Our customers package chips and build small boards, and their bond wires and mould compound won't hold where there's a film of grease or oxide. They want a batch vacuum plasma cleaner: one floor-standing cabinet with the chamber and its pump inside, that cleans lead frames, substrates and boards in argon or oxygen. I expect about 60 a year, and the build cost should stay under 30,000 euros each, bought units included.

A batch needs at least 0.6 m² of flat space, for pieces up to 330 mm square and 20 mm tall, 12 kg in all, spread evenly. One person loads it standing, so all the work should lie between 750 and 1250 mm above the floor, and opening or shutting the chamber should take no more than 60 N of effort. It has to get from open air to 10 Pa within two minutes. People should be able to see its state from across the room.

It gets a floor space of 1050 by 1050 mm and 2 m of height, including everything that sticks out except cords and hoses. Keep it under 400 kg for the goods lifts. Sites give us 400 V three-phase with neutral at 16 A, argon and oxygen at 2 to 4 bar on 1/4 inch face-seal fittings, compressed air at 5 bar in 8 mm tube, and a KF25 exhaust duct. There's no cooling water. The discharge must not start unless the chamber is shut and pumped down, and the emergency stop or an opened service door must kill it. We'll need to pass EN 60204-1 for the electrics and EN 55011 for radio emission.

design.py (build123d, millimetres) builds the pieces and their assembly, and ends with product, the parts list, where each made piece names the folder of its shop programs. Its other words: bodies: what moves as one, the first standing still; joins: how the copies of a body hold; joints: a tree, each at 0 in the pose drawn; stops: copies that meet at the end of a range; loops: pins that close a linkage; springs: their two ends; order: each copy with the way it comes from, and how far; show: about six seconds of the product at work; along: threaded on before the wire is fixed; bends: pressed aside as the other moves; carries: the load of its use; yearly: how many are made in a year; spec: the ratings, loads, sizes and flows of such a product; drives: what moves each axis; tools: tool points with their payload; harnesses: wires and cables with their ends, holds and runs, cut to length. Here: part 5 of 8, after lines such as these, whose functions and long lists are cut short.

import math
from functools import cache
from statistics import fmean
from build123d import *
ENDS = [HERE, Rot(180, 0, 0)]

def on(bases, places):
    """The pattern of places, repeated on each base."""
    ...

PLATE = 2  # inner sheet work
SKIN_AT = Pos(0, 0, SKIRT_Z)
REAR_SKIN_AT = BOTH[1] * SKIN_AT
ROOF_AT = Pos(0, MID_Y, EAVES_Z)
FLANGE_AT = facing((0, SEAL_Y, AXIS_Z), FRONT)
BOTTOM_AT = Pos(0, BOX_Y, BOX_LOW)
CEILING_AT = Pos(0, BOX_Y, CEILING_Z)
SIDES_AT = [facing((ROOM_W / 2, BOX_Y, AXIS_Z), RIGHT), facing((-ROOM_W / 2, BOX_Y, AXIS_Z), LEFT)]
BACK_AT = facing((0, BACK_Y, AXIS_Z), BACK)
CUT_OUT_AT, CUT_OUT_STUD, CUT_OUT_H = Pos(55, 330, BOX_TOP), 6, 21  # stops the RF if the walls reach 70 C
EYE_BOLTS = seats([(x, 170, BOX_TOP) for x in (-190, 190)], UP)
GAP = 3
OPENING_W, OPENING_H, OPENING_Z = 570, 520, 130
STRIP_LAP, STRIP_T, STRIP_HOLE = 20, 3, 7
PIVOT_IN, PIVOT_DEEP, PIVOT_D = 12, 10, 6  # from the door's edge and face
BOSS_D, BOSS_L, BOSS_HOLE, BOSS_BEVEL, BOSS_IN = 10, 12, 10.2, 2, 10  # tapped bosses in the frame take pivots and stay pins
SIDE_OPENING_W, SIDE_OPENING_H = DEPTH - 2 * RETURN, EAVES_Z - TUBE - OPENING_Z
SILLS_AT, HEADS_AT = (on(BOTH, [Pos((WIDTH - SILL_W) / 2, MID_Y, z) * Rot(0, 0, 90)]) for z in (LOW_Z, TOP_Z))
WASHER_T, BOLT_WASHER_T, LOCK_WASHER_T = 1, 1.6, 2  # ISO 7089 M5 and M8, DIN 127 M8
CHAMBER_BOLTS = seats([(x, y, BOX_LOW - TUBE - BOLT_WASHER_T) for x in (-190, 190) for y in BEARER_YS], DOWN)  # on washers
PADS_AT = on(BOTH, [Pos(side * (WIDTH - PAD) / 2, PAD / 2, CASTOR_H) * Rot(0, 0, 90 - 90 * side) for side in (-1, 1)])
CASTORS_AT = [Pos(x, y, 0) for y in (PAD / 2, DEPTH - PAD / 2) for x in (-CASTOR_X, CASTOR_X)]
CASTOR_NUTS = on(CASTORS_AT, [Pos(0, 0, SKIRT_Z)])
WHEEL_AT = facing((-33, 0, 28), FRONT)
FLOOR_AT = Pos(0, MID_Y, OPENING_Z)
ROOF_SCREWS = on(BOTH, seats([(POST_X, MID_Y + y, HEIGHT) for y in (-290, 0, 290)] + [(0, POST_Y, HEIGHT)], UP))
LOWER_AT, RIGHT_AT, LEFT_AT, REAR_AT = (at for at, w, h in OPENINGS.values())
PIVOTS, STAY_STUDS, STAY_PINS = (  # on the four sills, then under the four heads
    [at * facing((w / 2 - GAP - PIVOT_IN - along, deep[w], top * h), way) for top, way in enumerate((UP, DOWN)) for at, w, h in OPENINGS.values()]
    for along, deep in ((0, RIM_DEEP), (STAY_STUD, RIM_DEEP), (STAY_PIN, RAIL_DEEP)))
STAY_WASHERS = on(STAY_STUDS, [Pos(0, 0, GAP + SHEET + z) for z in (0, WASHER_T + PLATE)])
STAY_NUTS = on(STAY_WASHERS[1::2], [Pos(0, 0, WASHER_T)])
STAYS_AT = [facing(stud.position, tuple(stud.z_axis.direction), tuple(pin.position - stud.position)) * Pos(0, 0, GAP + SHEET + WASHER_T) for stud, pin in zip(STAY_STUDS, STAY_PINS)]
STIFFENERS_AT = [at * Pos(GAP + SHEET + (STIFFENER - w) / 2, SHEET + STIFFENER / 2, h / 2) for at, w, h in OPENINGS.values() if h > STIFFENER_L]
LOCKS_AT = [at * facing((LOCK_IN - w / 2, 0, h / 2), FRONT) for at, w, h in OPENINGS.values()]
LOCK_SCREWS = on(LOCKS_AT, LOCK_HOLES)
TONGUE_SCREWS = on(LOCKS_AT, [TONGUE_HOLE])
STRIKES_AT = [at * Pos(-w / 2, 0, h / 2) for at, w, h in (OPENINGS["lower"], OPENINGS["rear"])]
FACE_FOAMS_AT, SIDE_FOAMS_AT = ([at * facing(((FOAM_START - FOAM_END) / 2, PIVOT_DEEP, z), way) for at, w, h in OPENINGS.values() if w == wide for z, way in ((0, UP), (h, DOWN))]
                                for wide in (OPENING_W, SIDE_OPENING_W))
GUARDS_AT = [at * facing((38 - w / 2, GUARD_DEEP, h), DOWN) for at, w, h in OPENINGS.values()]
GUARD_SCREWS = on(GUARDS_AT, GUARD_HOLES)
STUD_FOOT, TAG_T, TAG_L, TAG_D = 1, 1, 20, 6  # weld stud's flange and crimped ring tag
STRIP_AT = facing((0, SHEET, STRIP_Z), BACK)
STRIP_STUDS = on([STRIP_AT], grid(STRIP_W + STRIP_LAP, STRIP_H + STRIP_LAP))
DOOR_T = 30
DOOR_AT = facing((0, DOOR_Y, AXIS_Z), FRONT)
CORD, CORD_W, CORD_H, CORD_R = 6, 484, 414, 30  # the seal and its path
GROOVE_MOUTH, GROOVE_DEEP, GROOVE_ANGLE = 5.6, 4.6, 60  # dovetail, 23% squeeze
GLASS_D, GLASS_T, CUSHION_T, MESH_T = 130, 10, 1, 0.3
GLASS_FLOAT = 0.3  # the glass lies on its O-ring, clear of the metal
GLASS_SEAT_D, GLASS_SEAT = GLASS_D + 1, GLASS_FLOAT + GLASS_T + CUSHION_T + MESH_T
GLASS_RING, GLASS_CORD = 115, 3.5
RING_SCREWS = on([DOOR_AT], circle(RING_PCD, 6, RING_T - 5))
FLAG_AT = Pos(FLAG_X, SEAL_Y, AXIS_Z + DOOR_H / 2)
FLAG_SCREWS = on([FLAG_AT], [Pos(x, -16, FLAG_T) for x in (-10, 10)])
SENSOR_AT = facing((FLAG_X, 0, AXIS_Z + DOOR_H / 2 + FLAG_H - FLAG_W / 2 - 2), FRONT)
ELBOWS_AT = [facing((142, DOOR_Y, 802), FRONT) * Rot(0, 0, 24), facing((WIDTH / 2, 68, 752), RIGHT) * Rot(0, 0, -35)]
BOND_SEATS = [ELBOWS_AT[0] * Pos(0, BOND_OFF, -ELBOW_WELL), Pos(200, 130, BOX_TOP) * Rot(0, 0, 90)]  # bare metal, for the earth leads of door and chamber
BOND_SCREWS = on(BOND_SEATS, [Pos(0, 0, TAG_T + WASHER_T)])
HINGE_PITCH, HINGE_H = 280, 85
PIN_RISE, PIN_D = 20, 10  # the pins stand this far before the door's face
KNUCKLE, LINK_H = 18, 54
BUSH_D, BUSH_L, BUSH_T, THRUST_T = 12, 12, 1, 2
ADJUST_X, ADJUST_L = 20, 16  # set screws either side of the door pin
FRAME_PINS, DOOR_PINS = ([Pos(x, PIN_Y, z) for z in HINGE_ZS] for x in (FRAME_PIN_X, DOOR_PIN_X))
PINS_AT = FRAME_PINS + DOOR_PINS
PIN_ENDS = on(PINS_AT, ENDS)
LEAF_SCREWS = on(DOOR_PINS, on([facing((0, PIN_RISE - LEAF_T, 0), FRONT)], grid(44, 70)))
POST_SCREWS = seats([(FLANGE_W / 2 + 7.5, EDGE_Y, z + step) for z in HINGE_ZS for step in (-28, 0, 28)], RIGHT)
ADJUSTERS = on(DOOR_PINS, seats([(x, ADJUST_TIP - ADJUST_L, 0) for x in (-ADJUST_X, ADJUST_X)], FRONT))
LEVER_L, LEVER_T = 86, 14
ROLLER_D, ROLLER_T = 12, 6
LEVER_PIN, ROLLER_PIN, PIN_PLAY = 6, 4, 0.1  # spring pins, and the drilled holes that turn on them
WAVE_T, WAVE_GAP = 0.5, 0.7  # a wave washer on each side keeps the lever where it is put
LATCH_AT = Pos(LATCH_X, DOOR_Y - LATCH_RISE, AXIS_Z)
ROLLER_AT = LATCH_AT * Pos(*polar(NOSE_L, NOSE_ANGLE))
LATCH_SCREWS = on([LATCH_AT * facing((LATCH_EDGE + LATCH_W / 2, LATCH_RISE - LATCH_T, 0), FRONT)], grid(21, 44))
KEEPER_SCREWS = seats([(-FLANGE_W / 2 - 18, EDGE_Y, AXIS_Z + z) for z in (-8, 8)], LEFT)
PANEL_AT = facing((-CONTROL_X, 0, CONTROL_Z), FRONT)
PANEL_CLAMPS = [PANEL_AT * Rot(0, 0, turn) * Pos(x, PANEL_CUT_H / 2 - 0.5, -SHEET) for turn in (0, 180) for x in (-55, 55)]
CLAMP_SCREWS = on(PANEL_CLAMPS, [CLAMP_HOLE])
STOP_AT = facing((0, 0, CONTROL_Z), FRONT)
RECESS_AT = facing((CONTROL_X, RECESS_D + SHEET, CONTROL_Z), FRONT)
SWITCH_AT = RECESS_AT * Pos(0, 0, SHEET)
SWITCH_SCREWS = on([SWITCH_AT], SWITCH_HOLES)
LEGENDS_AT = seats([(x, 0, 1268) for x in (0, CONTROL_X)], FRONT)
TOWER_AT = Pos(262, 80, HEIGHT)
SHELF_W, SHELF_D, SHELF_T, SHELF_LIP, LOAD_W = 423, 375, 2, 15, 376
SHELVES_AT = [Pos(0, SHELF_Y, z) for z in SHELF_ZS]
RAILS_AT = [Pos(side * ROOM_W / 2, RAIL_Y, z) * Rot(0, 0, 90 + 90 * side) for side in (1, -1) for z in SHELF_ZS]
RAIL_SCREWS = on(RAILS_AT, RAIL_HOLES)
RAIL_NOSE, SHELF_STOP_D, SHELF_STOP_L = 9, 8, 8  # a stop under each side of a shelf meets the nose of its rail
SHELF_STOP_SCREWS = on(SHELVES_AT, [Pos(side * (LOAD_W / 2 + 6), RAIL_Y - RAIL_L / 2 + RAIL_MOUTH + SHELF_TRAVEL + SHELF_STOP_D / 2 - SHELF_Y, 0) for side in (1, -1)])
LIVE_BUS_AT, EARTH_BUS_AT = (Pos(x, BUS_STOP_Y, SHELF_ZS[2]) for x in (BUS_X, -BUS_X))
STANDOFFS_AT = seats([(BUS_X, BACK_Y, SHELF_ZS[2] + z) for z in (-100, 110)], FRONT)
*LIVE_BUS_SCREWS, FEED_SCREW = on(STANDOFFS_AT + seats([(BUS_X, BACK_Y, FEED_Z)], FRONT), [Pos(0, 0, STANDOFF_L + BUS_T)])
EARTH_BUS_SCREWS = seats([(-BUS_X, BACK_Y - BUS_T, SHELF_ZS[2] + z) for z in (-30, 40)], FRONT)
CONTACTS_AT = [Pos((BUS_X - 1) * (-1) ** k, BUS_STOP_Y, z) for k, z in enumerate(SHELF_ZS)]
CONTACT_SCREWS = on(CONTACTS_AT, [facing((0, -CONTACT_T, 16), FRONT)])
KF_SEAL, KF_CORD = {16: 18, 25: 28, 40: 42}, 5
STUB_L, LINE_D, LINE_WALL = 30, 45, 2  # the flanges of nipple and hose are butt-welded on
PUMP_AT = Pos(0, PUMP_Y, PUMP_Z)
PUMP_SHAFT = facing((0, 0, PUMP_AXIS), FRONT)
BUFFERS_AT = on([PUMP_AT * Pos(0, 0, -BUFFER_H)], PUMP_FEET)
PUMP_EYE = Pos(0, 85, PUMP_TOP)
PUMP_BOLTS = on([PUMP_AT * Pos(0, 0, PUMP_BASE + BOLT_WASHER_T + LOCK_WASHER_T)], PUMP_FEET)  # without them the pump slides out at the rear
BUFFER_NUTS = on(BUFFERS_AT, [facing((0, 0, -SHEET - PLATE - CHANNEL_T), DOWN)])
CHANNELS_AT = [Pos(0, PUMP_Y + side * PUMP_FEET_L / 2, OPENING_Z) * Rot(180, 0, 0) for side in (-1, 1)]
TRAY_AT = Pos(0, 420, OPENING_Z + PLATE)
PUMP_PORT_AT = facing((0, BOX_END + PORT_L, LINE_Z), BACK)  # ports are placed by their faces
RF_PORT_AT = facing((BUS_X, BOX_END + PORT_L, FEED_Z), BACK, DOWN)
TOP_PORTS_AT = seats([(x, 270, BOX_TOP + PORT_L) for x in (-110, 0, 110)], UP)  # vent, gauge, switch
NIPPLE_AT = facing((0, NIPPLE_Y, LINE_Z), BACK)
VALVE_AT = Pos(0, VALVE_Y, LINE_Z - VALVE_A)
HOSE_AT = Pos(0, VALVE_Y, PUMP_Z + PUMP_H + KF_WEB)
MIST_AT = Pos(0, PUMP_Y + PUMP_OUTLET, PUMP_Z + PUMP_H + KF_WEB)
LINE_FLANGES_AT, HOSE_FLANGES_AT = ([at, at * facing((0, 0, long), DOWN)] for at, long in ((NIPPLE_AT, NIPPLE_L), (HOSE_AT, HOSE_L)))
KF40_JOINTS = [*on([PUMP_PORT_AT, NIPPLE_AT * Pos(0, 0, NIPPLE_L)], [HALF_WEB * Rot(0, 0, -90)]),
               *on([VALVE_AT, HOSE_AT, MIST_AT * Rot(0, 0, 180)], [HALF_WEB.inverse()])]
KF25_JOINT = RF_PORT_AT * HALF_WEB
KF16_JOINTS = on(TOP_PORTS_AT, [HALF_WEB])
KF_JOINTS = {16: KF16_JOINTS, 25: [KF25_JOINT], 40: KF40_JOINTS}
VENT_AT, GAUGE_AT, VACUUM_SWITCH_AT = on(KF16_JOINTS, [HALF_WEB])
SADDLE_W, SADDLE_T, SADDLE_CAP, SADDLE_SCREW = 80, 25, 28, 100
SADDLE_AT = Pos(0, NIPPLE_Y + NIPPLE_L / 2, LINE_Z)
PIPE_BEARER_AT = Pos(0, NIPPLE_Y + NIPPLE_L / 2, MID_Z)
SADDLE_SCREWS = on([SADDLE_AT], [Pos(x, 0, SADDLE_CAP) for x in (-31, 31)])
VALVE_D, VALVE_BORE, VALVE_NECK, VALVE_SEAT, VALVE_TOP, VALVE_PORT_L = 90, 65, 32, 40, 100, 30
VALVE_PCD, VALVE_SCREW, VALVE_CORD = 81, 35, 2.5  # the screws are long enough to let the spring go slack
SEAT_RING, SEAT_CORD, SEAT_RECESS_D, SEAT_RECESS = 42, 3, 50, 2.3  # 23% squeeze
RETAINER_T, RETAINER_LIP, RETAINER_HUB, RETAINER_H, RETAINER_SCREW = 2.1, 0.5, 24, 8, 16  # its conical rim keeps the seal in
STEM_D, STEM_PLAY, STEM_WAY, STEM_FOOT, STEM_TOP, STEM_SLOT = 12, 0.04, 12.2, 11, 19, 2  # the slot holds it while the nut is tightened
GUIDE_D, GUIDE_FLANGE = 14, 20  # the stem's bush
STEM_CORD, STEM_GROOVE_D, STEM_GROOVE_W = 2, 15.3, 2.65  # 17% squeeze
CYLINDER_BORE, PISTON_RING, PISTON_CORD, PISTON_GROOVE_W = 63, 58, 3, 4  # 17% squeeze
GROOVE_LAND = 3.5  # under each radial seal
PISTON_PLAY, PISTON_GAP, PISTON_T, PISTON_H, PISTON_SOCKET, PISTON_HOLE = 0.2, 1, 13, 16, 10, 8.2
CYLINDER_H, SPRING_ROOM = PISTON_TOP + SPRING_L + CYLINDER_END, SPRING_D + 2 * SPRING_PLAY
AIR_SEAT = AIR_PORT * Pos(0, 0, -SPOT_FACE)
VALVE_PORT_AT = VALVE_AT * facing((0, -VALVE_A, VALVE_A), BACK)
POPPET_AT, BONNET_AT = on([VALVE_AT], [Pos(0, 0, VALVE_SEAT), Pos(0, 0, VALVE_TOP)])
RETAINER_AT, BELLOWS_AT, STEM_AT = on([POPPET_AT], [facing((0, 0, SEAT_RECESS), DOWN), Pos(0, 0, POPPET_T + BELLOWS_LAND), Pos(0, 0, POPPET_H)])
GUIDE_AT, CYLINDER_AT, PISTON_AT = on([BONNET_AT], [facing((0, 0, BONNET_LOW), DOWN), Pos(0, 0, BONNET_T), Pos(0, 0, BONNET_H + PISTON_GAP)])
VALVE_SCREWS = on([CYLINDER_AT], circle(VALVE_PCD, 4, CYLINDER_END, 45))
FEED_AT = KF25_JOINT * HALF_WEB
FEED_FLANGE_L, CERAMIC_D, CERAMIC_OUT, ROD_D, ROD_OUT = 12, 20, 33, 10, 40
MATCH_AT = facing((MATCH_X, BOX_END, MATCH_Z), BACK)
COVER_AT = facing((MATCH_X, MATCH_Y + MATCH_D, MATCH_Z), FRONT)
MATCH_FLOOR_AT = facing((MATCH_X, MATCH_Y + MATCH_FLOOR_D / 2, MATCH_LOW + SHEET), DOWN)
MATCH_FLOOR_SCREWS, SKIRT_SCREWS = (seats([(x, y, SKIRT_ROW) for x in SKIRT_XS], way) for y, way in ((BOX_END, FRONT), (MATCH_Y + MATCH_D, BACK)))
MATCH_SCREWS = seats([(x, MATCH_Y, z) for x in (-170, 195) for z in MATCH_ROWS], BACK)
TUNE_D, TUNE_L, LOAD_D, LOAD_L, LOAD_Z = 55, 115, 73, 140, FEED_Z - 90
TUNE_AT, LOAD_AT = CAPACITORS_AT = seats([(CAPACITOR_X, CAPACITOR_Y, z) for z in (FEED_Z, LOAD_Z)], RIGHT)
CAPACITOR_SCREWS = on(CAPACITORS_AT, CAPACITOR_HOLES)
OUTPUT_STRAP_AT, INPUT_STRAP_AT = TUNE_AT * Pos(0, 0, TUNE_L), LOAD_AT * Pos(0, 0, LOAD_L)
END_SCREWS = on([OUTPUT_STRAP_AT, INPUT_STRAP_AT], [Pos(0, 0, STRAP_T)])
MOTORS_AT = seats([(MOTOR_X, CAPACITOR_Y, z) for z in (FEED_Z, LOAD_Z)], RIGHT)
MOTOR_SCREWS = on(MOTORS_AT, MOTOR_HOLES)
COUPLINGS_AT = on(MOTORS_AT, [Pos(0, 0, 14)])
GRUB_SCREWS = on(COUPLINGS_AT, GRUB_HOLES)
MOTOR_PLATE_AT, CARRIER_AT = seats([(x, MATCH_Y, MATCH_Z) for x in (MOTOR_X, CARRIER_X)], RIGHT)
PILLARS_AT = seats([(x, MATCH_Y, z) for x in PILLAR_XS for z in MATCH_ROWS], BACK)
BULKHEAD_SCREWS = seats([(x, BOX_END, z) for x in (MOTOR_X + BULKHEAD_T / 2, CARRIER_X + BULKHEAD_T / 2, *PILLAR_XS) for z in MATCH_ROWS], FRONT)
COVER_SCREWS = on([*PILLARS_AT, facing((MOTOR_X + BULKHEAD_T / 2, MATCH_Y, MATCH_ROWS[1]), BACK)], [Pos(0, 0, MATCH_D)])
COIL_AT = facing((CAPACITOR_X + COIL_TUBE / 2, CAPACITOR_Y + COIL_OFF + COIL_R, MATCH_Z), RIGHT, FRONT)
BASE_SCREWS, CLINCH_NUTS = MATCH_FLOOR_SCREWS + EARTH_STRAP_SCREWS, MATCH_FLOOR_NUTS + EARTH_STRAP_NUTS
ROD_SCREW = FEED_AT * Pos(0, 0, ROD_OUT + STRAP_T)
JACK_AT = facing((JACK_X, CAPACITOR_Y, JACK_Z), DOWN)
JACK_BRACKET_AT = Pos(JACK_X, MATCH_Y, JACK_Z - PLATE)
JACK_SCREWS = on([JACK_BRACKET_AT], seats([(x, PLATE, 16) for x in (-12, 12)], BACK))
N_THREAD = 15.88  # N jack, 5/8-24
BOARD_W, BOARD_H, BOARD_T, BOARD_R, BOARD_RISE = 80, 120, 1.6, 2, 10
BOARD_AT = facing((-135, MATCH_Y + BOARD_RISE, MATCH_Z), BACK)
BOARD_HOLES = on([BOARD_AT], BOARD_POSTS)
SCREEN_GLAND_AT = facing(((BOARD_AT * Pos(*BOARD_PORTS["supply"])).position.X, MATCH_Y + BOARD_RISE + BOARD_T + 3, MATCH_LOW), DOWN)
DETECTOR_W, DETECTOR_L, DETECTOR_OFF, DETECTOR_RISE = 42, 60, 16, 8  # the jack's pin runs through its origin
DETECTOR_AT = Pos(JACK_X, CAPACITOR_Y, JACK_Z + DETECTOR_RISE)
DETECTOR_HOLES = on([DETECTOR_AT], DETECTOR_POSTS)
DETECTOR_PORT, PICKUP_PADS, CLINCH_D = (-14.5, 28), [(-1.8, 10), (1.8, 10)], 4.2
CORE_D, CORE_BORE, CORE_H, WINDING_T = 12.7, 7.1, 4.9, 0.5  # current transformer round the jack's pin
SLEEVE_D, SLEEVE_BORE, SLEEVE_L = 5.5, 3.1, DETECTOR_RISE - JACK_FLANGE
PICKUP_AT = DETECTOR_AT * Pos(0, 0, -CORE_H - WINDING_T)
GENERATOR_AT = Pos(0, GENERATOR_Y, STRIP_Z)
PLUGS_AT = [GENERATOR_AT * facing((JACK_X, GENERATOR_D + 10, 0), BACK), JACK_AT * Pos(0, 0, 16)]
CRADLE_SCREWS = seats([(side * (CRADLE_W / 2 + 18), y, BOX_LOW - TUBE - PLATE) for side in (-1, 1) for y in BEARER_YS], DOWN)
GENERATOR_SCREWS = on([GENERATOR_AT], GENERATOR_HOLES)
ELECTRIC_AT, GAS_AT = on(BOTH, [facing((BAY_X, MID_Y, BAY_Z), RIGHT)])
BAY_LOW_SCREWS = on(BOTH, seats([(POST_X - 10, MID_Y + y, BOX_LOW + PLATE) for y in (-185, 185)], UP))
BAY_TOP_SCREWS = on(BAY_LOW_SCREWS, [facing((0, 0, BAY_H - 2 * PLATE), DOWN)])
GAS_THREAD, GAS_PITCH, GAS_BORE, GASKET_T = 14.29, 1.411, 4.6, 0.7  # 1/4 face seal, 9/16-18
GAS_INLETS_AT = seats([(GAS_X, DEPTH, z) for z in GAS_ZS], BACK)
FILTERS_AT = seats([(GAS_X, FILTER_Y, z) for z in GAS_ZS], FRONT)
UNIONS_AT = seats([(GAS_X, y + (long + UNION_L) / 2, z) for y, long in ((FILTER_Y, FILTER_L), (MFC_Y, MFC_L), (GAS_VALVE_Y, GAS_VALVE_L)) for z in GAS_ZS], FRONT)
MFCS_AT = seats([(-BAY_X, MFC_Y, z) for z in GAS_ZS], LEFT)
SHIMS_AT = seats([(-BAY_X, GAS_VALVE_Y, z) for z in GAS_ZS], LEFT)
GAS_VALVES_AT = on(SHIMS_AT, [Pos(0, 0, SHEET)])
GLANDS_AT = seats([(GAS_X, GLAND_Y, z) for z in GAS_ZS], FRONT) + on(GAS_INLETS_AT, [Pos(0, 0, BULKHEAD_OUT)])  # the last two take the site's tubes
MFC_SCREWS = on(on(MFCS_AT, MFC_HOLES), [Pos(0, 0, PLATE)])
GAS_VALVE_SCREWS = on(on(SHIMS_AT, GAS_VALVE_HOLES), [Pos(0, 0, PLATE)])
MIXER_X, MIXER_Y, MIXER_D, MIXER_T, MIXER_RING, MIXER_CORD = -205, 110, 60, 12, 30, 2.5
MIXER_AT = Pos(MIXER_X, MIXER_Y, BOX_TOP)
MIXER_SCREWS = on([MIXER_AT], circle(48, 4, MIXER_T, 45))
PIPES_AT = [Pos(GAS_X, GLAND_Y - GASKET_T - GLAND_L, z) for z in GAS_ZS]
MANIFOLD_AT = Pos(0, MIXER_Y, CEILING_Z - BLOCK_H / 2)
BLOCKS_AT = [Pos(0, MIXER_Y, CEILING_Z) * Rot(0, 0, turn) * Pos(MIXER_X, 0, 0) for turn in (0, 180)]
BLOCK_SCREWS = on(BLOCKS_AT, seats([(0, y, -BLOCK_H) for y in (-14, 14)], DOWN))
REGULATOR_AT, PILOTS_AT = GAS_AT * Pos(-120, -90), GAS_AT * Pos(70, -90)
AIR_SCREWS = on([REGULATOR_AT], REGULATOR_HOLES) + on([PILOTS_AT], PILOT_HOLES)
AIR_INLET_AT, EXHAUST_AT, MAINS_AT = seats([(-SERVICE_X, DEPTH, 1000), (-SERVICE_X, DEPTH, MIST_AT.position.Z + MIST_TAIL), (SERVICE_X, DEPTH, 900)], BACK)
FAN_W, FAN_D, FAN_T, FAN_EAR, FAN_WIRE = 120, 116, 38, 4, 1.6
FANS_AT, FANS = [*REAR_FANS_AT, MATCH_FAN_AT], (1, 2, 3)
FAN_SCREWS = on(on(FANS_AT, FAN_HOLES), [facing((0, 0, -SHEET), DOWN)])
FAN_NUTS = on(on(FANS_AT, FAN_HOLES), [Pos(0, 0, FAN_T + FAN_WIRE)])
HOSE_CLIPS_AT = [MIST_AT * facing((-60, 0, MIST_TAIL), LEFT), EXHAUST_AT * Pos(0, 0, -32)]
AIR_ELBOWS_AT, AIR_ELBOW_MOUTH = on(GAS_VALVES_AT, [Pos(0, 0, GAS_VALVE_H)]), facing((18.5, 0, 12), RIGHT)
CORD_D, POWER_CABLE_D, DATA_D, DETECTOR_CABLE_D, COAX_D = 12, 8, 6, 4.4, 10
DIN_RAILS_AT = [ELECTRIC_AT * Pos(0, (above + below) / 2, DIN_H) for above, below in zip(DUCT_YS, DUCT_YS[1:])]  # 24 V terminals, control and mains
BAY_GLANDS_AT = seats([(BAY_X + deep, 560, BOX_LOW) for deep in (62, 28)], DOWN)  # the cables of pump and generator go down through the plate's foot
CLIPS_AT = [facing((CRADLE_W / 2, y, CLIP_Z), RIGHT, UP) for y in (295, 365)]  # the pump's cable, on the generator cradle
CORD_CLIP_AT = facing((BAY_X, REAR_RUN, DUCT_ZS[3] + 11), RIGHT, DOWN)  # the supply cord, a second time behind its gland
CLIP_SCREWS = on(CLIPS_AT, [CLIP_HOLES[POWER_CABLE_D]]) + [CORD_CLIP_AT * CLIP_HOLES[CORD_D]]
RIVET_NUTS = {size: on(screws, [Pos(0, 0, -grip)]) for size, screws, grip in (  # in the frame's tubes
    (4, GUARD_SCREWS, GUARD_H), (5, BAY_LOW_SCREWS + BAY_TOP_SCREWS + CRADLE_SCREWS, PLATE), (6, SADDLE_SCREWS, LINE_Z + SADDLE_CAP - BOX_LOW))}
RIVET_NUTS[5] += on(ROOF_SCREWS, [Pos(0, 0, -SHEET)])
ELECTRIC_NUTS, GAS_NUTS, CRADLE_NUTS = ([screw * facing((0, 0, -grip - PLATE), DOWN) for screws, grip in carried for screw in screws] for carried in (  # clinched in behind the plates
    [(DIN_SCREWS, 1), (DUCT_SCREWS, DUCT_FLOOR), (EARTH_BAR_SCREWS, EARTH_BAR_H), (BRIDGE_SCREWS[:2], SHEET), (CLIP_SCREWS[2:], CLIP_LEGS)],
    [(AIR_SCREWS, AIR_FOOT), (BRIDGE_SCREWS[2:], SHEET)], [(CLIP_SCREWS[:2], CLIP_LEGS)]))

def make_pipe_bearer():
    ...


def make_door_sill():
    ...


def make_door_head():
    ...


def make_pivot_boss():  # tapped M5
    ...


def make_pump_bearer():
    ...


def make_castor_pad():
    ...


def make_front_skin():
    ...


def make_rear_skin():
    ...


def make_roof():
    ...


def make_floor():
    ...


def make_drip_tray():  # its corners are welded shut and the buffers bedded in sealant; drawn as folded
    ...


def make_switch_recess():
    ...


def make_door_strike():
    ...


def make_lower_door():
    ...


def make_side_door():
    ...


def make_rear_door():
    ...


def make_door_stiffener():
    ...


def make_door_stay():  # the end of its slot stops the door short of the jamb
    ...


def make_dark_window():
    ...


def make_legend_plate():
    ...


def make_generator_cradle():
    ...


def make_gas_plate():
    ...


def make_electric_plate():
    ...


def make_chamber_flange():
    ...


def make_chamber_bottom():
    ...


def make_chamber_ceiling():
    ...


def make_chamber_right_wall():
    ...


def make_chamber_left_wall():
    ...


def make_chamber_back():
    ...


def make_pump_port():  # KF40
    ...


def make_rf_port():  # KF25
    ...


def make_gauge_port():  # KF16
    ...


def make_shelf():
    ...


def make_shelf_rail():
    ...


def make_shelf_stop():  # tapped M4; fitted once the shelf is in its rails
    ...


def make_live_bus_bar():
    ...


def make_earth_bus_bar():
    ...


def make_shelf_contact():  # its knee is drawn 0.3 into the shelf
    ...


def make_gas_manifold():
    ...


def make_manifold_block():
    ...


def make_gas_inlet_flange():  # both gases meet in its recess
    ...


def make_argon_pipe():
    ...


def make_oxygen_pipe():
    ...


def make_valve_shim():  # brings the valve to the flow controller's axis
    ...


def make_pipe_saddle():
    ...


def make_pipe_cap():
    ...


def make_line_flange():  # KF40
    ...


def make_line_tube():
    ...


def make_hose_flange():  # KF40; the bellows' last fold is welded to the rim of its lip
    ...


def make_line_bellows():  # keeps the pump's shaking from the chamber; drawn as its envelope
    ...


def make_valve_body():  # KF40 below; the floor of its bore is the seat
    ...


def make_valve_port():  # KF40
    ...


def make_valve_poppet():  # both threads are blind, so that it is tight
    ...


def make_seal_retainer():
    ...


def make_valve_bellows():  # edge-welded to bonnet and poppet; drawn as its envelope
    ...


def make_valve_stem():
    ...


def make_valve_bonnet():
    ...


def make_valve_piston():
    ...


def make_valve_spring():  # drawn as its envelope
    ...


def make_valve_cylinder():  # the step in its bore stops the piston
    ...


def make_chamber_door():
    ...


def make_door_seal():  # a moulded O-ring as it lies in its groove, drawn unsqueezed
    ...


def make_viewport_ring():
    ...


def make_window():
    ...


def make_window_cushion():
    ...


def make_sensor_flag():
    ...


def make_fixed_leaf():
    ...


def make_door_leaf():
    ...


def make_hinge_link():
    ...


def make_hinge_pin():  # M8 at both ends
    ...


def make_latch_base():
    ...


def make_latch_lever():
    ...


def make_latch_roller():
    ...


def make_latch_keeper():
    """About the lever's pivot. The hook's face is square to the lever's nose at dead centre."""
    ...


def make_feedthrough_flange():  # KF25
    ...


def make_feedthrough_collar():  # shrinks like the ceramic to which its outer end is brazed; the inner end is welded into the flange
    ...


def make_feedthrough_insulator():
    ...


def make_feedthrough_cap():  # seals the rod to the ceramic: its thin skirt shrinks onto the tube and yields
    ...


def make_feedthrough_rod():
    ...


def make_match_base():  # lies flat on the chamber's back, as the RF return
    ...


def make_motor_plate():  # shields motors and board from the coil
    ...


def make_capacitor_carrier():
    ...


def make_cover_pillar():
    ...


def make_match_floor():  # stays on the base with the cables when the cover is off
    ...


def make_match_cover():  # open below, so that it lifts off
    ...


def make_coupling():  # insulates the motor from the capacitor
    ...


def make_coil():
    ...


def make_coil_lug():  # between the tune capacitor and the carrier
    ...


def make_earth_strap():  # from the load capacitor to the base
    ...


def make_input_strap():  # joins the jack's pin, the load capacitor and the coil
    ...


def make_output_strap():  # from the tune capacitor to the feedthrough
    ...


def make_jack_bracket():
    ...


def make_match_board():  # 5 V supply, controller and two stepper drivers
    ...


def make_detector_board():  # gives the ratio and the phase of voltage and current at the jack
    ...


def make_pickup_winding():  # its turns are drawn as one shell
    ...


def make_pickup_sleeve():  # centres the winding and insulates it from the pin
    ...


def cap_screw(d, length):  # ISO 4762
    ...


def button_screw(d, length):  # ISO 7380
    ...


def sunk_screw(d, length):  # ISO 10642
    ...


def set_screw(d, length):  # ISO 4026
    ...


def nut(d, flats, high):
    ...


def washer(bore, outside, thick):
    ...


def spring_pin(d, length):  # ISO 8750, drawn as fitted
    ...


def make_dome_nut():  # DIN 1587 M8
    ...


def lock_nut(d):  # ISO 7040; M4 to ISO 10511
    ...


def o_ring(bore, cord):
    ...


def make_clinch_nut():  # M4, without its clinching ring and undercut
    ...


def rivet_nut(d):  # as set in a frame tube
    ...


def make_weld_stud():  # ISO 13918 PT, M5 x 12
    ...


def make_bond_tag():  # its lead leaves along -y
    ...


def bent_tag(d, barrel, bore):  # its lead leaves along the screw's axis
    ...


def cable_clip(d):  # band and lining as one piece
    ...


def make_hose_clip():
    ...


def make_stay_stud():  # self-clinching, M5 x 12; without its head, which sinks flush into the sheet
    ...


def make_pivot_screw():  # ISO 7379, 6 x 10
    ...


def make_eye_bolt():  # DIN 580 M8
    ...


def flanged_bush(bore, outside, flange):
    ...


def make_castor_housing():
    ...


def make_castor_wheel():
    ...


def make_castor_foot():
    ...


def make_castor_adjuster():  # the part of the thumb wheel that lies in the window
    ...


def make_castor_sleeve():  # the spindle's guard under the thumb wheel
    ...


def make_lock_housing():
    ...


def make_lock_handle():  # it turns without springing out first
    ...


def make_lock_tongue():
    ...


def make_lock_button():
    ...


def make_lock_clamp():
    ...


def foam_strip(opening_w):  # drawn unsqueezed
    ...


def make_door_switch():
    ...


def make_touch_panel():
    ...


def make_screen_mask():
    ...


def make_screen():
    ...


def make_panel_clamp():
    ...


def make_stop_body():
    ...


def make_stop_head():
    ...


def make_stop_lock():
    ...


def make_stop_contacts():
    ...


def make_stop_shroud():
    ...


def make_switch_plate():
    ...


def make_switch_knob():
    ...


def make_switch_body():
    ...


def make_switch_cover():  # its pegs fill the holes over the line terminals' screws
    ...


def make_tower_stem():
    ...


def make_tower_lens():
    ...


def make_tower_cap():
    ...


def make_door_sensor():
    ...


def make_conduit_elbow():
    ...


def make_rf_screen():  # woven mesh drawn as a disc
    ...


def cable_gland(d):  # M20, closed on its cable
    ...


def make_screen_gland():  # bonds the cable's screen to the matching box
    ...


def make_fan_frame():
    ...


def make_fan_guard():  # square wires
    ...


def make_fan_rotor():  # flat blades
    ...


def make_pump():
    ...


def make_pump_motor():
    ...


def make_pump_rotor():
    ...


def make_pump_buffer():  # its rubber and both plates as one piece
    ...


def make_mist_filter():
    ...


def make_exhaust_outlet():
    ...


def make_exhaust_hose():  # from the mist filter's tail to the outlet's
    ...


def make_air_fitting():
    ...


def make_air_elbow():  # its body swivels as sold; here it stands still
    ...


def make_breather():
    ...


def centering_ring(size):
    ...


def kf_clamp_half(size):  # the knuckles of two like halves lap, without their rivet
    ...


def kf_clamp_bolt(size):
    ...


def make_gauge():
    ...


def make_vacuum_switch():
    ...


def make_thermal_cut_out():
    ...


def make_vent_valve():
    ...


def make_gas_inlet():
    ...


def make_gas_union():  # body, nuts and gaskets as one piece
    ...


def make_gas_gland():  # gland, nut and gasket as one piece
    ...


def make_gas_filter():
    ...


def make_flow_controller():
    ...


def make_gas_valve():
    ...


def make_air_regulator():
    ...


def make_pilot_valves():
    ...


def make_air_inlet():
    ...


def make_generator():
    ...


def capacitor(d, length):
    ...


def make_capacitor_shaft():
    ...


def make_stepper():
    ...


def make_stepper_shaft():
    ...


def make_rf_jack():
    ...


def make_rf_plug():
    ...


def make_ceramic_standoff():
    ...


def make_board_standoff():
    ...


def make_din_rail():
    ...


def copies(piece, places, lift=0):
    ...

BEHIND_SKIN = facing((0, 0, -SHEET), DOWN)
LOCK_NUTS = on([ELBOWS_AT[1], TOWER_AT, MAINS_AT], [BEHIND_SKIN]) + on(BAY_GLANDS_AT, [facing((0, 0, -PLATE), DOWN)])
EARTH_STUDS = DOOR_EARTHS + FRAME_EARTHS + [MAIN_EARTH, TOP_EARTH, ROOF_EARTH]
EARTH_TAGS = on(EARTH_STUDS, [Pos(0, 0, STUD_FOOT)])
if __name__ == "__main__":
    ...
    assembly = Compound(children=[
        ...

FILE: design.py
        PIPE_BEARER_AT * make_pipe_bearer(),  # Pipe bearer-1
        *copies(make_pump_bearer(), CHANNELS_AT),  # Pump bearer
        *copies(make_door_sill(), SILLS_AT),  # Door sill
        *copies(make_door_head(), HEADS_AT),  # Door head
        *copies(make_pivot_boss(), PIVOTS + STAY_PINS, -BOSS_L),  # Pivot boss
        *copies(rivet_nut(4), RIVET_NUTS[4]),  # M4 rivet nut
        *copies(rivet_nut(5), RIVET_NUTS[5]),  # M5 rivet nut
        *copies(rivet_nut(6), RIVET_NUTS[6]),  # M6 rivet nut
        *copies(make_castor_pad(), PADS_AT),  # Castor pad
        *copies(make_castor_housing(), CASTORS_AT),  # Castor housing
        *copies(make_castor_wheel(), on(CASTORS_AT, [WHEEL_AT])),  # Castor wheel
        *copies(make_castor_foot(), CASTORS_AT),  # Castor foot
        *copies(make_castor_adjuster(), CASTORS_AT),  # Castor adjuster
        *copies(make_castor_sleeve(), CASTORS_AT),  # Castor sleeve
        *copies(lock_nut(12), CASTOR_NUTS),  # Castor nut
        FLOOR_AT * make_floor(),  # Floor-1
        TRAY_AT * make_drip_tray(),  # Drip tray-1

        SKIN_AT * make_front_skin(),  # Front skin-1
        REAR_SKIN_AT * make_rear_skin(),  # Rear skin-1
        RECESS_AT * make_switch_recess(),  # Switch recess-1
        *copies(make_door_strike(), STRIKES_AT),  # Door strike
        *copies(make_weld_stud(), EARTH_STUDS),  # Earth stud
        *copies(bent_tag(5, TAG_D, 4.2), EARTH_TAGS),  # Earth tag
        *copies(washer(5.3, 10, WASHER_T), EARTH_TAGS, TAG_T),  # Earth washer
        *copies(lock_nut(5), EARTH_TAGS, TAG_T + WASHER_T),  # Earth nut
        *copies(cable_clip(POWER_CABLE_D), CLIPS_AT),  # Cable clip
        CORD_CLIP_AT * cable_clip(CORD_D),  # Cord clip-1
        *copies(button_screw(4, 6), CLIP_SCREWS),  # Clip screw
        ROOF_AT * make_roof(),  # Roof-1
        *copies(button_screw(5, 12), ROOF_SCREWS),  # Roof screw
        LOWER_AT * make_lower_door(),  # Lower door-1
        *copies(make_side_door(), [RIGHT_AT, LEFT_AT]),  # Side door
        REAR_AT * make_rear_door(),  # Rear door-1
        STRIP_AT * make_dark_window(),  # Dark window-1
        *copies(make_weld_stud(), STRIP_STUDS),  # Window stud
        *copies(washer(5.3, 10, WASHER_T), STRIP_STUDS, STRIP_T),  # Window washer
        *copies(lock_nut(5), STRIP_STUDS, STRIP_T + WASHER_T),  # Window nut
        *copies(make_door_stiffener(), STIFFENERS_AT),  # Door stiffener
        *copies(make_pivot_screw(), PIVOTS),  # Pivot screw
        *copies(washer(PIVOT_D + 0.2, 12, GAP), PIVOTS[:4]),  # Pivot washer
        *copies(make_stay_stud(), STAY_STUDS, GAP),  # Stay stud
        *copies(washer(5.3, 10, WASHER_T), STAY_WASHERS),  # Stay washer
        *copies(make_door_stay(), STAYS_AT),  # Door stay
        *copies(lock_nut(5), STAY_NUTS),  # Stay nut
        *copies(make_pivot_screw(), STAY_PINS),  # Stay pin
        *copies(foam_strip(OPENING_W), FACE_FOAMS_AT),  # Face door seal

        *copies(foam_strip(SIDE_OPENING_W), SIDE_FOAMS_AT),  # Side door seal
        *copies(make_lock_housing(), LOCKS_AT),  # Lock housing
        *copies(make_lock_handle(), LOCKS_AT),  # Lock handle
        *copies(make_lock_button(), LOCKS_AT),  # Lock button
        *copies(make_lock_tongue(), LOCKS_AT),  # Lock tongue
        *copies(button_screw(5, 10), TONGUE_SCREWS),  # Tongue screw
        *copies(make_lock_clamp(), LOCKS_AT),  # Lock clamp
        *copies(button_screw(4, 8), LOCK_SCREWS),  # Lock screw
        *copies(make_door_switch(), GUARDS_AT),  # Door switch
        *copies(cap_screw(4, 30), GUARD_SCREWS),  # Door switch screw

        PANEL_AT * make_touch_panel(),  # Touch panel-1
        PANEL_AT * make_screen_mask(),  # Screen mask-1
        PANEL_AT * make_screen(),  # Screen-1
        *copies(make_panel_clamp(), PANEL_CLAMPS),  # Panel clamp
        *copies(cap_screw(4, 25), CLAMP_SCREWS),  # Panel clamp screw
        STOP_AT * make_stop_shroud(),  # Stop shroud-1
        STOP_AT * make_stop_body(),  # Stop button body-1
        STOP_AT * make_stop_head(),  # Stop button head-1
        STOP_AT * make_stop_lock(),  # Stop button lock-1
        STOP_AT * BEHIND_SKIN * nut(22, 27, 6),  # Stop button nut-1
        STOP_AT * make_stop_contacts(),  # Stop button contacts-1
        SWITCH_AT * make_switch_plate(),  # Main switch plate-1
        SWITCH_AT * make_switch_knob(),  # Main switch knob-1
        SWITCH_AT * make_switch_body(),  # Main switch body-1
        SWITCH_AT * make_switch_cover(),  # Switch cover-1
        *copies(button_screw(4, 20), SWITCH_SCREWS),  # Main switch screw
        *copies(make_legend_plate(), LEGENDS_AT),  # Legend plate
        TOWER_AT * make_tower_stem(),  # Tower stem-1
        TOWER_AT * make_tower_lens(),  # Tower lamp-1
        TOWER_AT * make_tower_cap(),  # Tower cap-1
        SENSOR_AT * make_door_sensor(),  # Door sensor-1
        *copies(nut(12, 17, 4), [SENSOR_AT, SENSOR_AT * BEHIND_SKIN]),  # Sensor nut
        *copies(make_conduit_elbow(), ELBOWS_AT),  # Conduit elbow
        MAINS_AT * cable_gland(CORD_D),  # Mains gland-1
        *copies(cable_gland(POWER_CABLE_D), BAY_GLANDS_AT),  # Bay gland
        *copies(nut(20, 24, 5), LOCK_NUTS),  # Gland nut
        *copies(make_fan_frame(), FANS_AT),  # Fan frame
        *copies(make_fan_rotor(), FANS_AT),  # Fan rotor
        *copies(make_fan_guard(), FANS_AT, FAN_T),  # Fan guard
        *copies(cap_screw(4, 50), FAN_SCREWS),  # Fan screw
        *copies(lock_nut(4), FAN_NUTS),  # Fan nut

        FLANGE_AT * make_chamber_flange(),  # Chamber flange-1
        BOTTOM_AT * make_chamber_bottom(),  # Chamber bottom-1
        CEILING_AT * make_chamber_ceiling(),  # Chamber ceiling-1
        SIDES_AT[0] * make_chamber_right_wall(),  # Chamber right wall-1
        SIDES_AT[1] * make_chamber_left_wall(),  # Chamber left wall-1
        BACK_AT * make_chamber_back(),  # Chamber back-1
        PUMP_PORT_AT * make_pump_port(),  # Pump port-1
        RF_PORT_AT * make_rf_port(),  # RF port-1
        *copies(make_gauge_port(), TOP_PORTS_AT),  # Gauge port
        *copies(make_eye_bolt(), [*EYE_BOLTS, PUMP_AT * PUMP_EYE]),  # Eye bolt
        *copies(washer(8.4, 16, BOLT_WASHER_T), CHAMBER_BOLTS, -BOLT_WASHER_T),  # Chamber washer
        *copies(cap_screw(8, 55), CHAMBER_BOLTS),  # Chamber bolt
        *copies(make_shelf(), SHELVES_AT),  # Shelf
        *copies(make_shelf_rail(), RAILS_AT),  # Shelf rail
        *copies(cap_screw(5, 20), RAIL_SCREWS),  # Vented rail screw
        *copies(make_shelf_stop(), SHELF_STOP_SCREWS, -SHELF_T - SHELF_STOP_L),  # Shelf stop
        *copies(button_screw(4, 8), SHELF_STOP_SCREWS),  # Shelf stop screw
        LIVE_BUS_AT * make_live_bus_bar(),  # Live bus bar-1
        EARTH_BUS_AT * make_earth_bus_bar(),  # Earth bus bar-1
        *copies(make_ceramic_standoff(), STANDOFFS_AT),  # Ceramic standoff
        *copies(cap_screw(5, 16), LIVE_BUS_SCREWS),  # Vented live bus screw
        FEED_SCREW * cap_screw(5, 20),  # Vented feed screw-1
        *copies(cap_screw(5, 20), EARTH_BUS_SCREWS),  # Vented earth bus screw
        *copies(make_shelf_contact(), CONTACTS_AT),  # Shelf contact
        *copies(cap_screw(4, 8), CONTACT_SCREWS),  # Vented contact screw
        MANIFOLD_AT * make_gas_manifold(),  # Gas manifold-1
        *copies(make_manifold_block(), BLOCKS_AT),  # Manifold block
        *copies(cap_screw(5, 25), BLOCK_SCREWS),  # Vented block screw

        DOOR_AT * make_chamber_door(),  # Chamber door-1
        DOOR_AT * Pos(0, 0, GROOVE_DEEP - CORD / 2 - DOOR_T) * make_door_seal(),  # Door seal-1
        DOOR_AT * Pos(0, 0, GLASS_FLOAT - GLASS_SEAT - 0.27 * GLASS_CORD) * o_ring(GLASS_RING, GLASS_CORD),  # Window seal-1
        DOOR_AT * Pos(0, 0, GLASS_FLOAT - GLASS_SEAT) * make_window(),  # Window-1
        DOOR_AT * Pos(0, 0, -CUSHION_T - MESH_T) * make_window_cushion(),  # Window cushion-1
        DOOR_AT * Pos(0, 0, -MESH_T) * make_rf_screen(),  # RF screen-1
        DOOR_AT * make_viewport_ring(),  # Viewport ring-1
        *copies(cap_screw(5, 20), RING_SCREWS),  # Viewport screw
        FLAG_AT * make_sensor_flag(),  # Sensor flag-1
        *copies(sunk_screw(5, 16), FLAG_SCREWS),  # Flag screw
        *copies(cap_screw(4, 8), BOND_SCREWS),  # Bond screw
        *copies(washer(4.3, 8, WASHER_T), BOND_SEATS, TAG_T),  # Bond washer
        BOND_SEATS[0] * bent_tag(4, 4.8, 3.7),  # Bent bond tag-1
        BOND_SEATS[1] * make_bond_tag(),  # Bond tag-1
        *copies(make_fixed_leaf(), FRAME_PINS),  # Fixed leaf
        *copies(cap_screw(8, 25), POST_SCREWS),  # Fixed leaf screw
        *copies(make_door_leaf(), DOOR_PINS),  # Door leaf
        *copies(cap_screw(8, 20), LEAF_SCREWS),  # Door leaf screw
        *copies(make_hinge_link(), FRAME_PINS),  # Hinge link
        *copies(set_screw(6, ADJUST_L), ADJUSTERS),  # Link set screw
        *copies(flanged_bush(PIN_D, BUSH_D, KNUCKLE), PIN_ENDS, LINK_H / 2),  # Hinge bush
        *copies(washer(PIN_D + 0.2, KNUCKLE, THRUST_T), PIN_ENDS, LINK_H / 2 + BUSH_T),  # Thrust washer
        *copies(make_hinge_pin(), PINS_AT),  # Hinge pin
        *copies(make_dome_nut(), PIN_ENDS, HINGE_H / 2),  # Hinge nut
        LATCH_AT * make_latch_base(),  # Latch base-1
        *copies(cap_screw(5, 16), LATCH_SCREWS),  # Latch screw
        LATCH_AT * make_latch_lever(),  # Latch lever-1
        *copies(washer(6.4, 12, WAVE_T), on([LATCH_AT], ENDS), LEVER_T / 2),  # Latch wave washer
        LATCH_AT * Pos(0, 0, -15) * spring_pin(LEVER_PIN, 30),  # Lever pin-1
        ROLLER_AT * Pos(0, 0, -ROLLER_T / 2) * make_latch_roller(),  # Latch roller-1
        ROLLER_AT * Pos(0, 0, -LEVER_T / 2) * spring_pin(ROLLER_PIN, LEVER_T),  # Roller pin-1
        LATCH_AT * make_latch_keeper(),  # Latch keeper-1
        *copies(cap_screw(6, 30), KEEPER_SCREWS),  # Keeper screw

        *copies(make_pump_buffer(), BUFFERS_AT),  # Pump buffer
        PUMP_AT * make_pump(),  # Vacuum pump-1
        PUMP_AT * make_pump_motor(),  # Pump motor-1
        PUMP_AT * PUMP_SHAFT * make_pump_rotor(),  # Pump rotor-1
        *copies(lock_nut(8), BUFFER_NUTS),  # Buffer nut
        *copies(washer(8.4, 16, BOLT_WASHER_T), PUMP_BOLTS, -LOCK_WASHER_T - BOLT_WASHER_T),  # Pump washer
        *copies(washer(8.8, 14.8, LOCK_WASHER_T), PUMP_BOLTS, -LOCK_WASHER_T),  # Pump lock washer
        *copies(cap_screw(8, 25), PUMP_BOLTS),  # Pump bolt
        MIST_AT * make_mist_filter(),  # Mist filter-1
        EXHAUST_AT * make_exhaust_outlet(),  # Exhaust outlet-1
        EXHAUST_AT * BEHIND_SKIN * nut(30, 36, 6),  # Exhaust nut-1
        MIST_AT * make_exhaust_hose(),  # Exhaust hose-1
        *copies(make_hose_clip(), HOSE_CLIPS_AT),  # Hose clip
        *copies(make_line_flange(), LINE_FLANGES_AT),  # Line flange
        NIPPLE_AT * Pos(0, 0, STUB_L) * make_line_tube(),  # Line tube-1
        *copies(make_hose_flange(), HOSE_FLANGES_AT),  # Hose flange
        HOSE_AT * Pos(0, 0, STUB_L) * make_line_bellows(),  # Line bellows-1
        SADDLE_AT * make_pipe_saddle(),  # Pipe saddle-1
        SADDLE_AT * make_pipe_cap(),  # Pipe cap-1
        *copies(cap_screw(6, SADDLE_SCREW), SADDLE_SCREWS),  # Saddle screw
        VALVE_AT * make_valve_body(),  # Valve body-1
        VALVE_PORT_AT * make_valve_port(),  # Valve port-1
        POPPET_AT * make_valve_poppet(),  # Valve poppet-1
        RETAINER_AT * Pos(0, 0, SEAT_CORD / 2) * o_ring(SEAT_RING, SEAT_CORD),  # Poppet seal-1
        RETAINER_AT * make_seal_retainer(),  # Seal retainer-1
        RETAINER_AT * Pos(0, 0, RETAINER_H) * cap_screw(5, RETAINER_SCREW),  # Vented retainer screw-1
        BELLOWS_AT * make_valve_bellows(),  # Valve bellows-1
        STEM_AT * make_valve_stem(),  # Valve stem-1
        BONNET_AT * make_valve_bonnet(),  # Valve bonnet-1
        BONNET_AT * Pos(0, 0, -0.26 * VALVE_CORD) * o_ring(VALVE_BORE, VALVE_CORD),  # Bonnet seal-1
        GUIDE_AT * flanged_bush(STEM_D, GUIDE_D, GUIDE_FLANGE),  # Stem bush-1
        PISTON_AT * make_valve_piston(),  # Valve piston-1
        *copies(o_ring(STEM_D, STEM_CORD), [CYLINDER_AT, PISTON_AT], GROOVE_LAND + STEM_GROOVE_W / 2),  # Stem seal
        *copies(o_ring(PISTON_RING, PISTON_CORD), [CYLINDER_AT, PISTON_AT], GROOVE_LAND + PISTON_GROOVE_W / 2),  # Cylinder seal
        PISTON_AT * Pos(0, 0, PISTON_H) * lock_nut(8),  # Piston nut-1
        PISTON_AT * Pos(0, 0, PISTON_T) * make_valve_spring(),  # Valve spring-1
        CYLINDER_AT * make_valve_cylinder(),  # Valve cylinder-1
        *copies(cap_screw(4, VALVE_SCREW), VALVE_SCREWS),  # Bonnet screw
        BONNET_AT * AIR_SEAT * make_air_fitting(),  # Air fitting-1
        CYLINDER_AT * Pos(0, 0, CYLINDER_H) * make_breather(),  # Breather-1
        *copies(centering_ring(40), KF40_JOINTS),  # KF40 ring
        *copies(o_ring(KF_SEAL[40], KF_CORD), KF40_JOINTS),  # KF40 seal
        *copies(kf_clamp_half(40), on(KF_JOINTS[40], ENDS)),  # KF40 clamp
        *copies(kf_clamp_bolt(40), KF_JOINTS[40]),  # KF40 clamp bolt
        KF25_JOINT * centering_ring(25),  # KF25 ring-1
        KF25_JOINT * o_ring(KF_SEAL[25], KF_CORD),  # KF25 seal-1
        *copies(kf_clamp_half(25), on(KF_JOINTS[25], ENDS)),  # KF25 clamp
        *copies(kf_clamp_bolt(25), KF_JOINTS[25]),  # KF25 clamp bolt
        *copies(centering_ring(16), KF16_JOINTS),  # KF16 ring
        *copies(o_ring(KF_SEAL[16], KF_CORD), KF16_JOINTS),  # KF16 seal
        *copies(kf_clamp_half(16), on(KF_JOINTS[16], ENDS)),  # KF16 clamp
        *copies(kf_clamp_bolt(16), KF_JOINTS[16]),  # KF16 clamp bolt
        VENT_AT * make_vent_valve(),  # Vent valve-1
        GAUGE_AT * make_gauge(),  # Pirani gauge-1
        VACUUM_SWITCH_AT * make_vacuum_switch(),  # Vacuum switch-1
        CUT_OUT_AT * make_thermal_cut_out(),  # Thermal cutout-1

        FEED_AT * make_feedthrough_flange(),  # Feedthrough flange-1
        FEED_AT * make_feedthrough_collar(),  # Feedthrough collar-1
        FEED_AT * make_feedthrough_insulator(),  # Feedthrough insulator-1
        FEED_AT * Pos(0, 0, CERAMIC_OUT) * make_feedthrough_cap(),  # Feedthrough cap-1
        FEED_AT * make_feedthrough_rod(),  # Feedthrough rod-1
        MATCH_AT * make_match_base(),  # Match base-1
        *copies(cap_screw(6, 16), MATCH_SCREWS),  # Match base screw
        MOTOR_PLATE_AT * make_motor_plate(),  # Motor plate-1
        CARRIER_AT * make_capacitor_carrier(),  # Capacitor carrier-1
        *copies(make_cover_pillar(), PILLARS_AT),  # Cover pillar
        *copies(sunk_screw(5, 16), BULKHEAD_SCREWS),  # Bulkhead screw
        TUNE_AT * capacitor(TUNE_D, TUNE_L),  # Tune capacitor-1
        TUNE_AT * make_capacitor_shaft(),  # Tune capacitor shaft-1
        LOAD_AT * capacitor(LOAD_D, LOAD_L),  # Load capacitor-1
        LOAD_AT * make_capacitor_shaft(),  # Load capacitor shaft-1
        *copies(cap_screw(4, 20), CAPACITOR_SCREWS),  # Capacitor screw
        *copies(make_stepper(), MOTORS_AT),  # Stepper motor
        *copies(make_stepper_shaft(), MOTORS_AT),  # Stepper shaft
        *copies(cap_screw(3, 14), MOTOR_SCREWS),  # Stepper screw
        *copies(make_coupling(), COUPLINGS_AT),  # Coupling
        *copies(set_screw(4, 8), GRUB_SCREWS),  # Coupling screw
        TUNE_AT * make_coil_lug(),  # Coil lug-1
        LOAD_AT * make_earth_strap(),  # Earth strap-1
        INPUT_STRAP_AT * make_input_strap(),  # Input strap-1
        OUTPUT_STRAP_AT * make_output_strap(),  # Output strap-1
        COIL_AT * make_coil(),  # Match coil-1
        *copies(button_screw(6, 10), END_SCREWS),  # Strap screw
        ROD_SCREW * button_screw(5, 10),  # Rod screw-1
        *copies(button_screw(4, 6), JACK_SCREWS),  # Foot screw
        *copies(sunk_screw(4, 10), BASE_SCREWS),  # Base screw
        JACK_BRACKET_AT * make_jack_bracket(),  # Jack bracket-1
        JACK_AT * make_rf_jack(),  # RF jack-1
        JACK_AT * Pos(0, 0, PLATE) * nut(N_THREAD, 19, 3),  # Jack nut-1
        BOARD_AT * make_match_board(),  # Match board-1
        *copies(make_board_standoff(), BOARD_HOLES),  # Board standoff
        DETECTOR_AT * make_detector_board(),  # Detector board-1
        *copies(washer(3, CLINCH_D, DETECTOR_RISE + PLATE), DETECTOR_HOLES, -DETECTOR_RISE - PLATE),  # Detector standoff
        *copies(cap_screw(3, 6), BOARD_HOLES + DETECTOR_HOLES, BOARD_T),  # Board screw
        PICKUP_AT * washer(CORE_BORE, CORE_D, CORE_H),  # Pickup core-1
        PICKUP_AT * make_pickup_winding(),  # Pickup winding-1
        DETECTOR_AT * Pos(0, 0, -SLEEVE_L) * make_pickup_sleeve(),  # Pickup sleeve-1
        MATCH_FLOOR_AT * make_match_floor(),  # Match floor-1
        *copies(make_clinch_nut(), CLINCH_NUTS),  # Clinch nut
        COVER_AT * make_match_cover(),  # Match cover-1
        *copies(button_screw(4, 8), SKIRT_SCREWS),  # Skirt screw
        SCREEN_GLAND_AT * make_screen_gland(),  # Screen gland-1

        SCREEN_GLAND_AT * BEHIND_SKIN * nut(12, 15, 2.8),  # Screen gland nut-1
        *copies(button_screw(5, 10), COVER_SCREWS),  # Cover screw
        GENERATOR_AT * make_generator_cradle(),  # Generator cradle-1
        *copies(make_clinch_nut(), CRADLE_NUTS),  # Cradle nut
        *copies(button_screw(5, 12), CRADLE_SCREWS),  # Cradle screw
        GENERATOR_AT * make_generator(),  # RF generator-1
        *copies(button_screw(5, 10), GENERATOR_SCREWS),  # Generator screw
        *copies(make_rf_plug(), PLUGS_AT),  # RF plug

        GAS_AT * make_gas_plate(),  # Gas plate-1
        *copies(make_clinch_nut(), GAS_NUTS),  # Gas plate nut
        *copies(make_gas_inlet(), GAS_INLETS_AT),  # Gas inlet
        *copies(nut(GAS_THREAD, 19.05, 4), on(GAS_INLETS_AT, [BEHIND_SKIN])),  # Gas inlet nut
        *copies(make_gas_union(), UNIONS_AT),  # Gas union
        *copies(make_gas_filter(), FILTERS_AT),  # Gas filter
        *copies(make_flow_controller(), MFCS_AT),  # Flow controller
        *copies(button_screw(4, 8), MFC_SCREWS),  # Flow controller screw
        *copies(make_valve_shim(), SHIMS_AT),  # Valve shim
        *copies(make_gas_valve(), GAS_VALVES_AT),  # Gas valve
        *copies(button_screw(5, 10), GAS_VALVE_SCREWS),  # Gas valve screw
        *copies(make_air_elbow(), AIR_ELBOWS_AT),  # Air elbow
        *copies(make_gas_gland(), GLANDS_AT),  # Gas gland
        PIPES_AT[0] * make_argon_pipe(),  # Argon pipe-1
        PIPES_AT[1] * make_oxygen_pipe(),  # Oxygen pipe-1
        MIXER_AT * make_gas_inlet_flange(),  # Gas flange-1
        MIXER_AT * Pos(0, 0, 0.26 * MIXER_CORD) * o_ring(MIXER_RING, MIXER_CORD),  # Gas flange seal-1
        *copies(cap_screw(5, 20), MIXER_SCREWS),  # Gas flange screw
        AIR_INLET_AT * make_air_inlet(),  # Air inlet-1
        AIR_INLET_AT * BEHIND_SKIN * nut(16, 19, 5),  # Air inlet nut-1
        REGULATOR_AT * make_air_regulator(),  # Air regulator-1
        PILOTS_AT * make_pilot_valves(),  # Pilot valves-1
        *copies(button_screw(4, 8), AIR_SCREWS),  # Air unit screw

        ELECTRIC_AT * make_electric_plate(),  # Electric plate-1
        *copies(make_clinch_nut(), ELECTRIC_NUTS),  # Electric plate nut
        *copies(button_screw(5, 12), BAY_LOW_SCREWS + BAY_TOP_SCREWS),  # Plate screw
        *copies(make_din_rail(), DIN_RAILS_AT),  # DIN rail
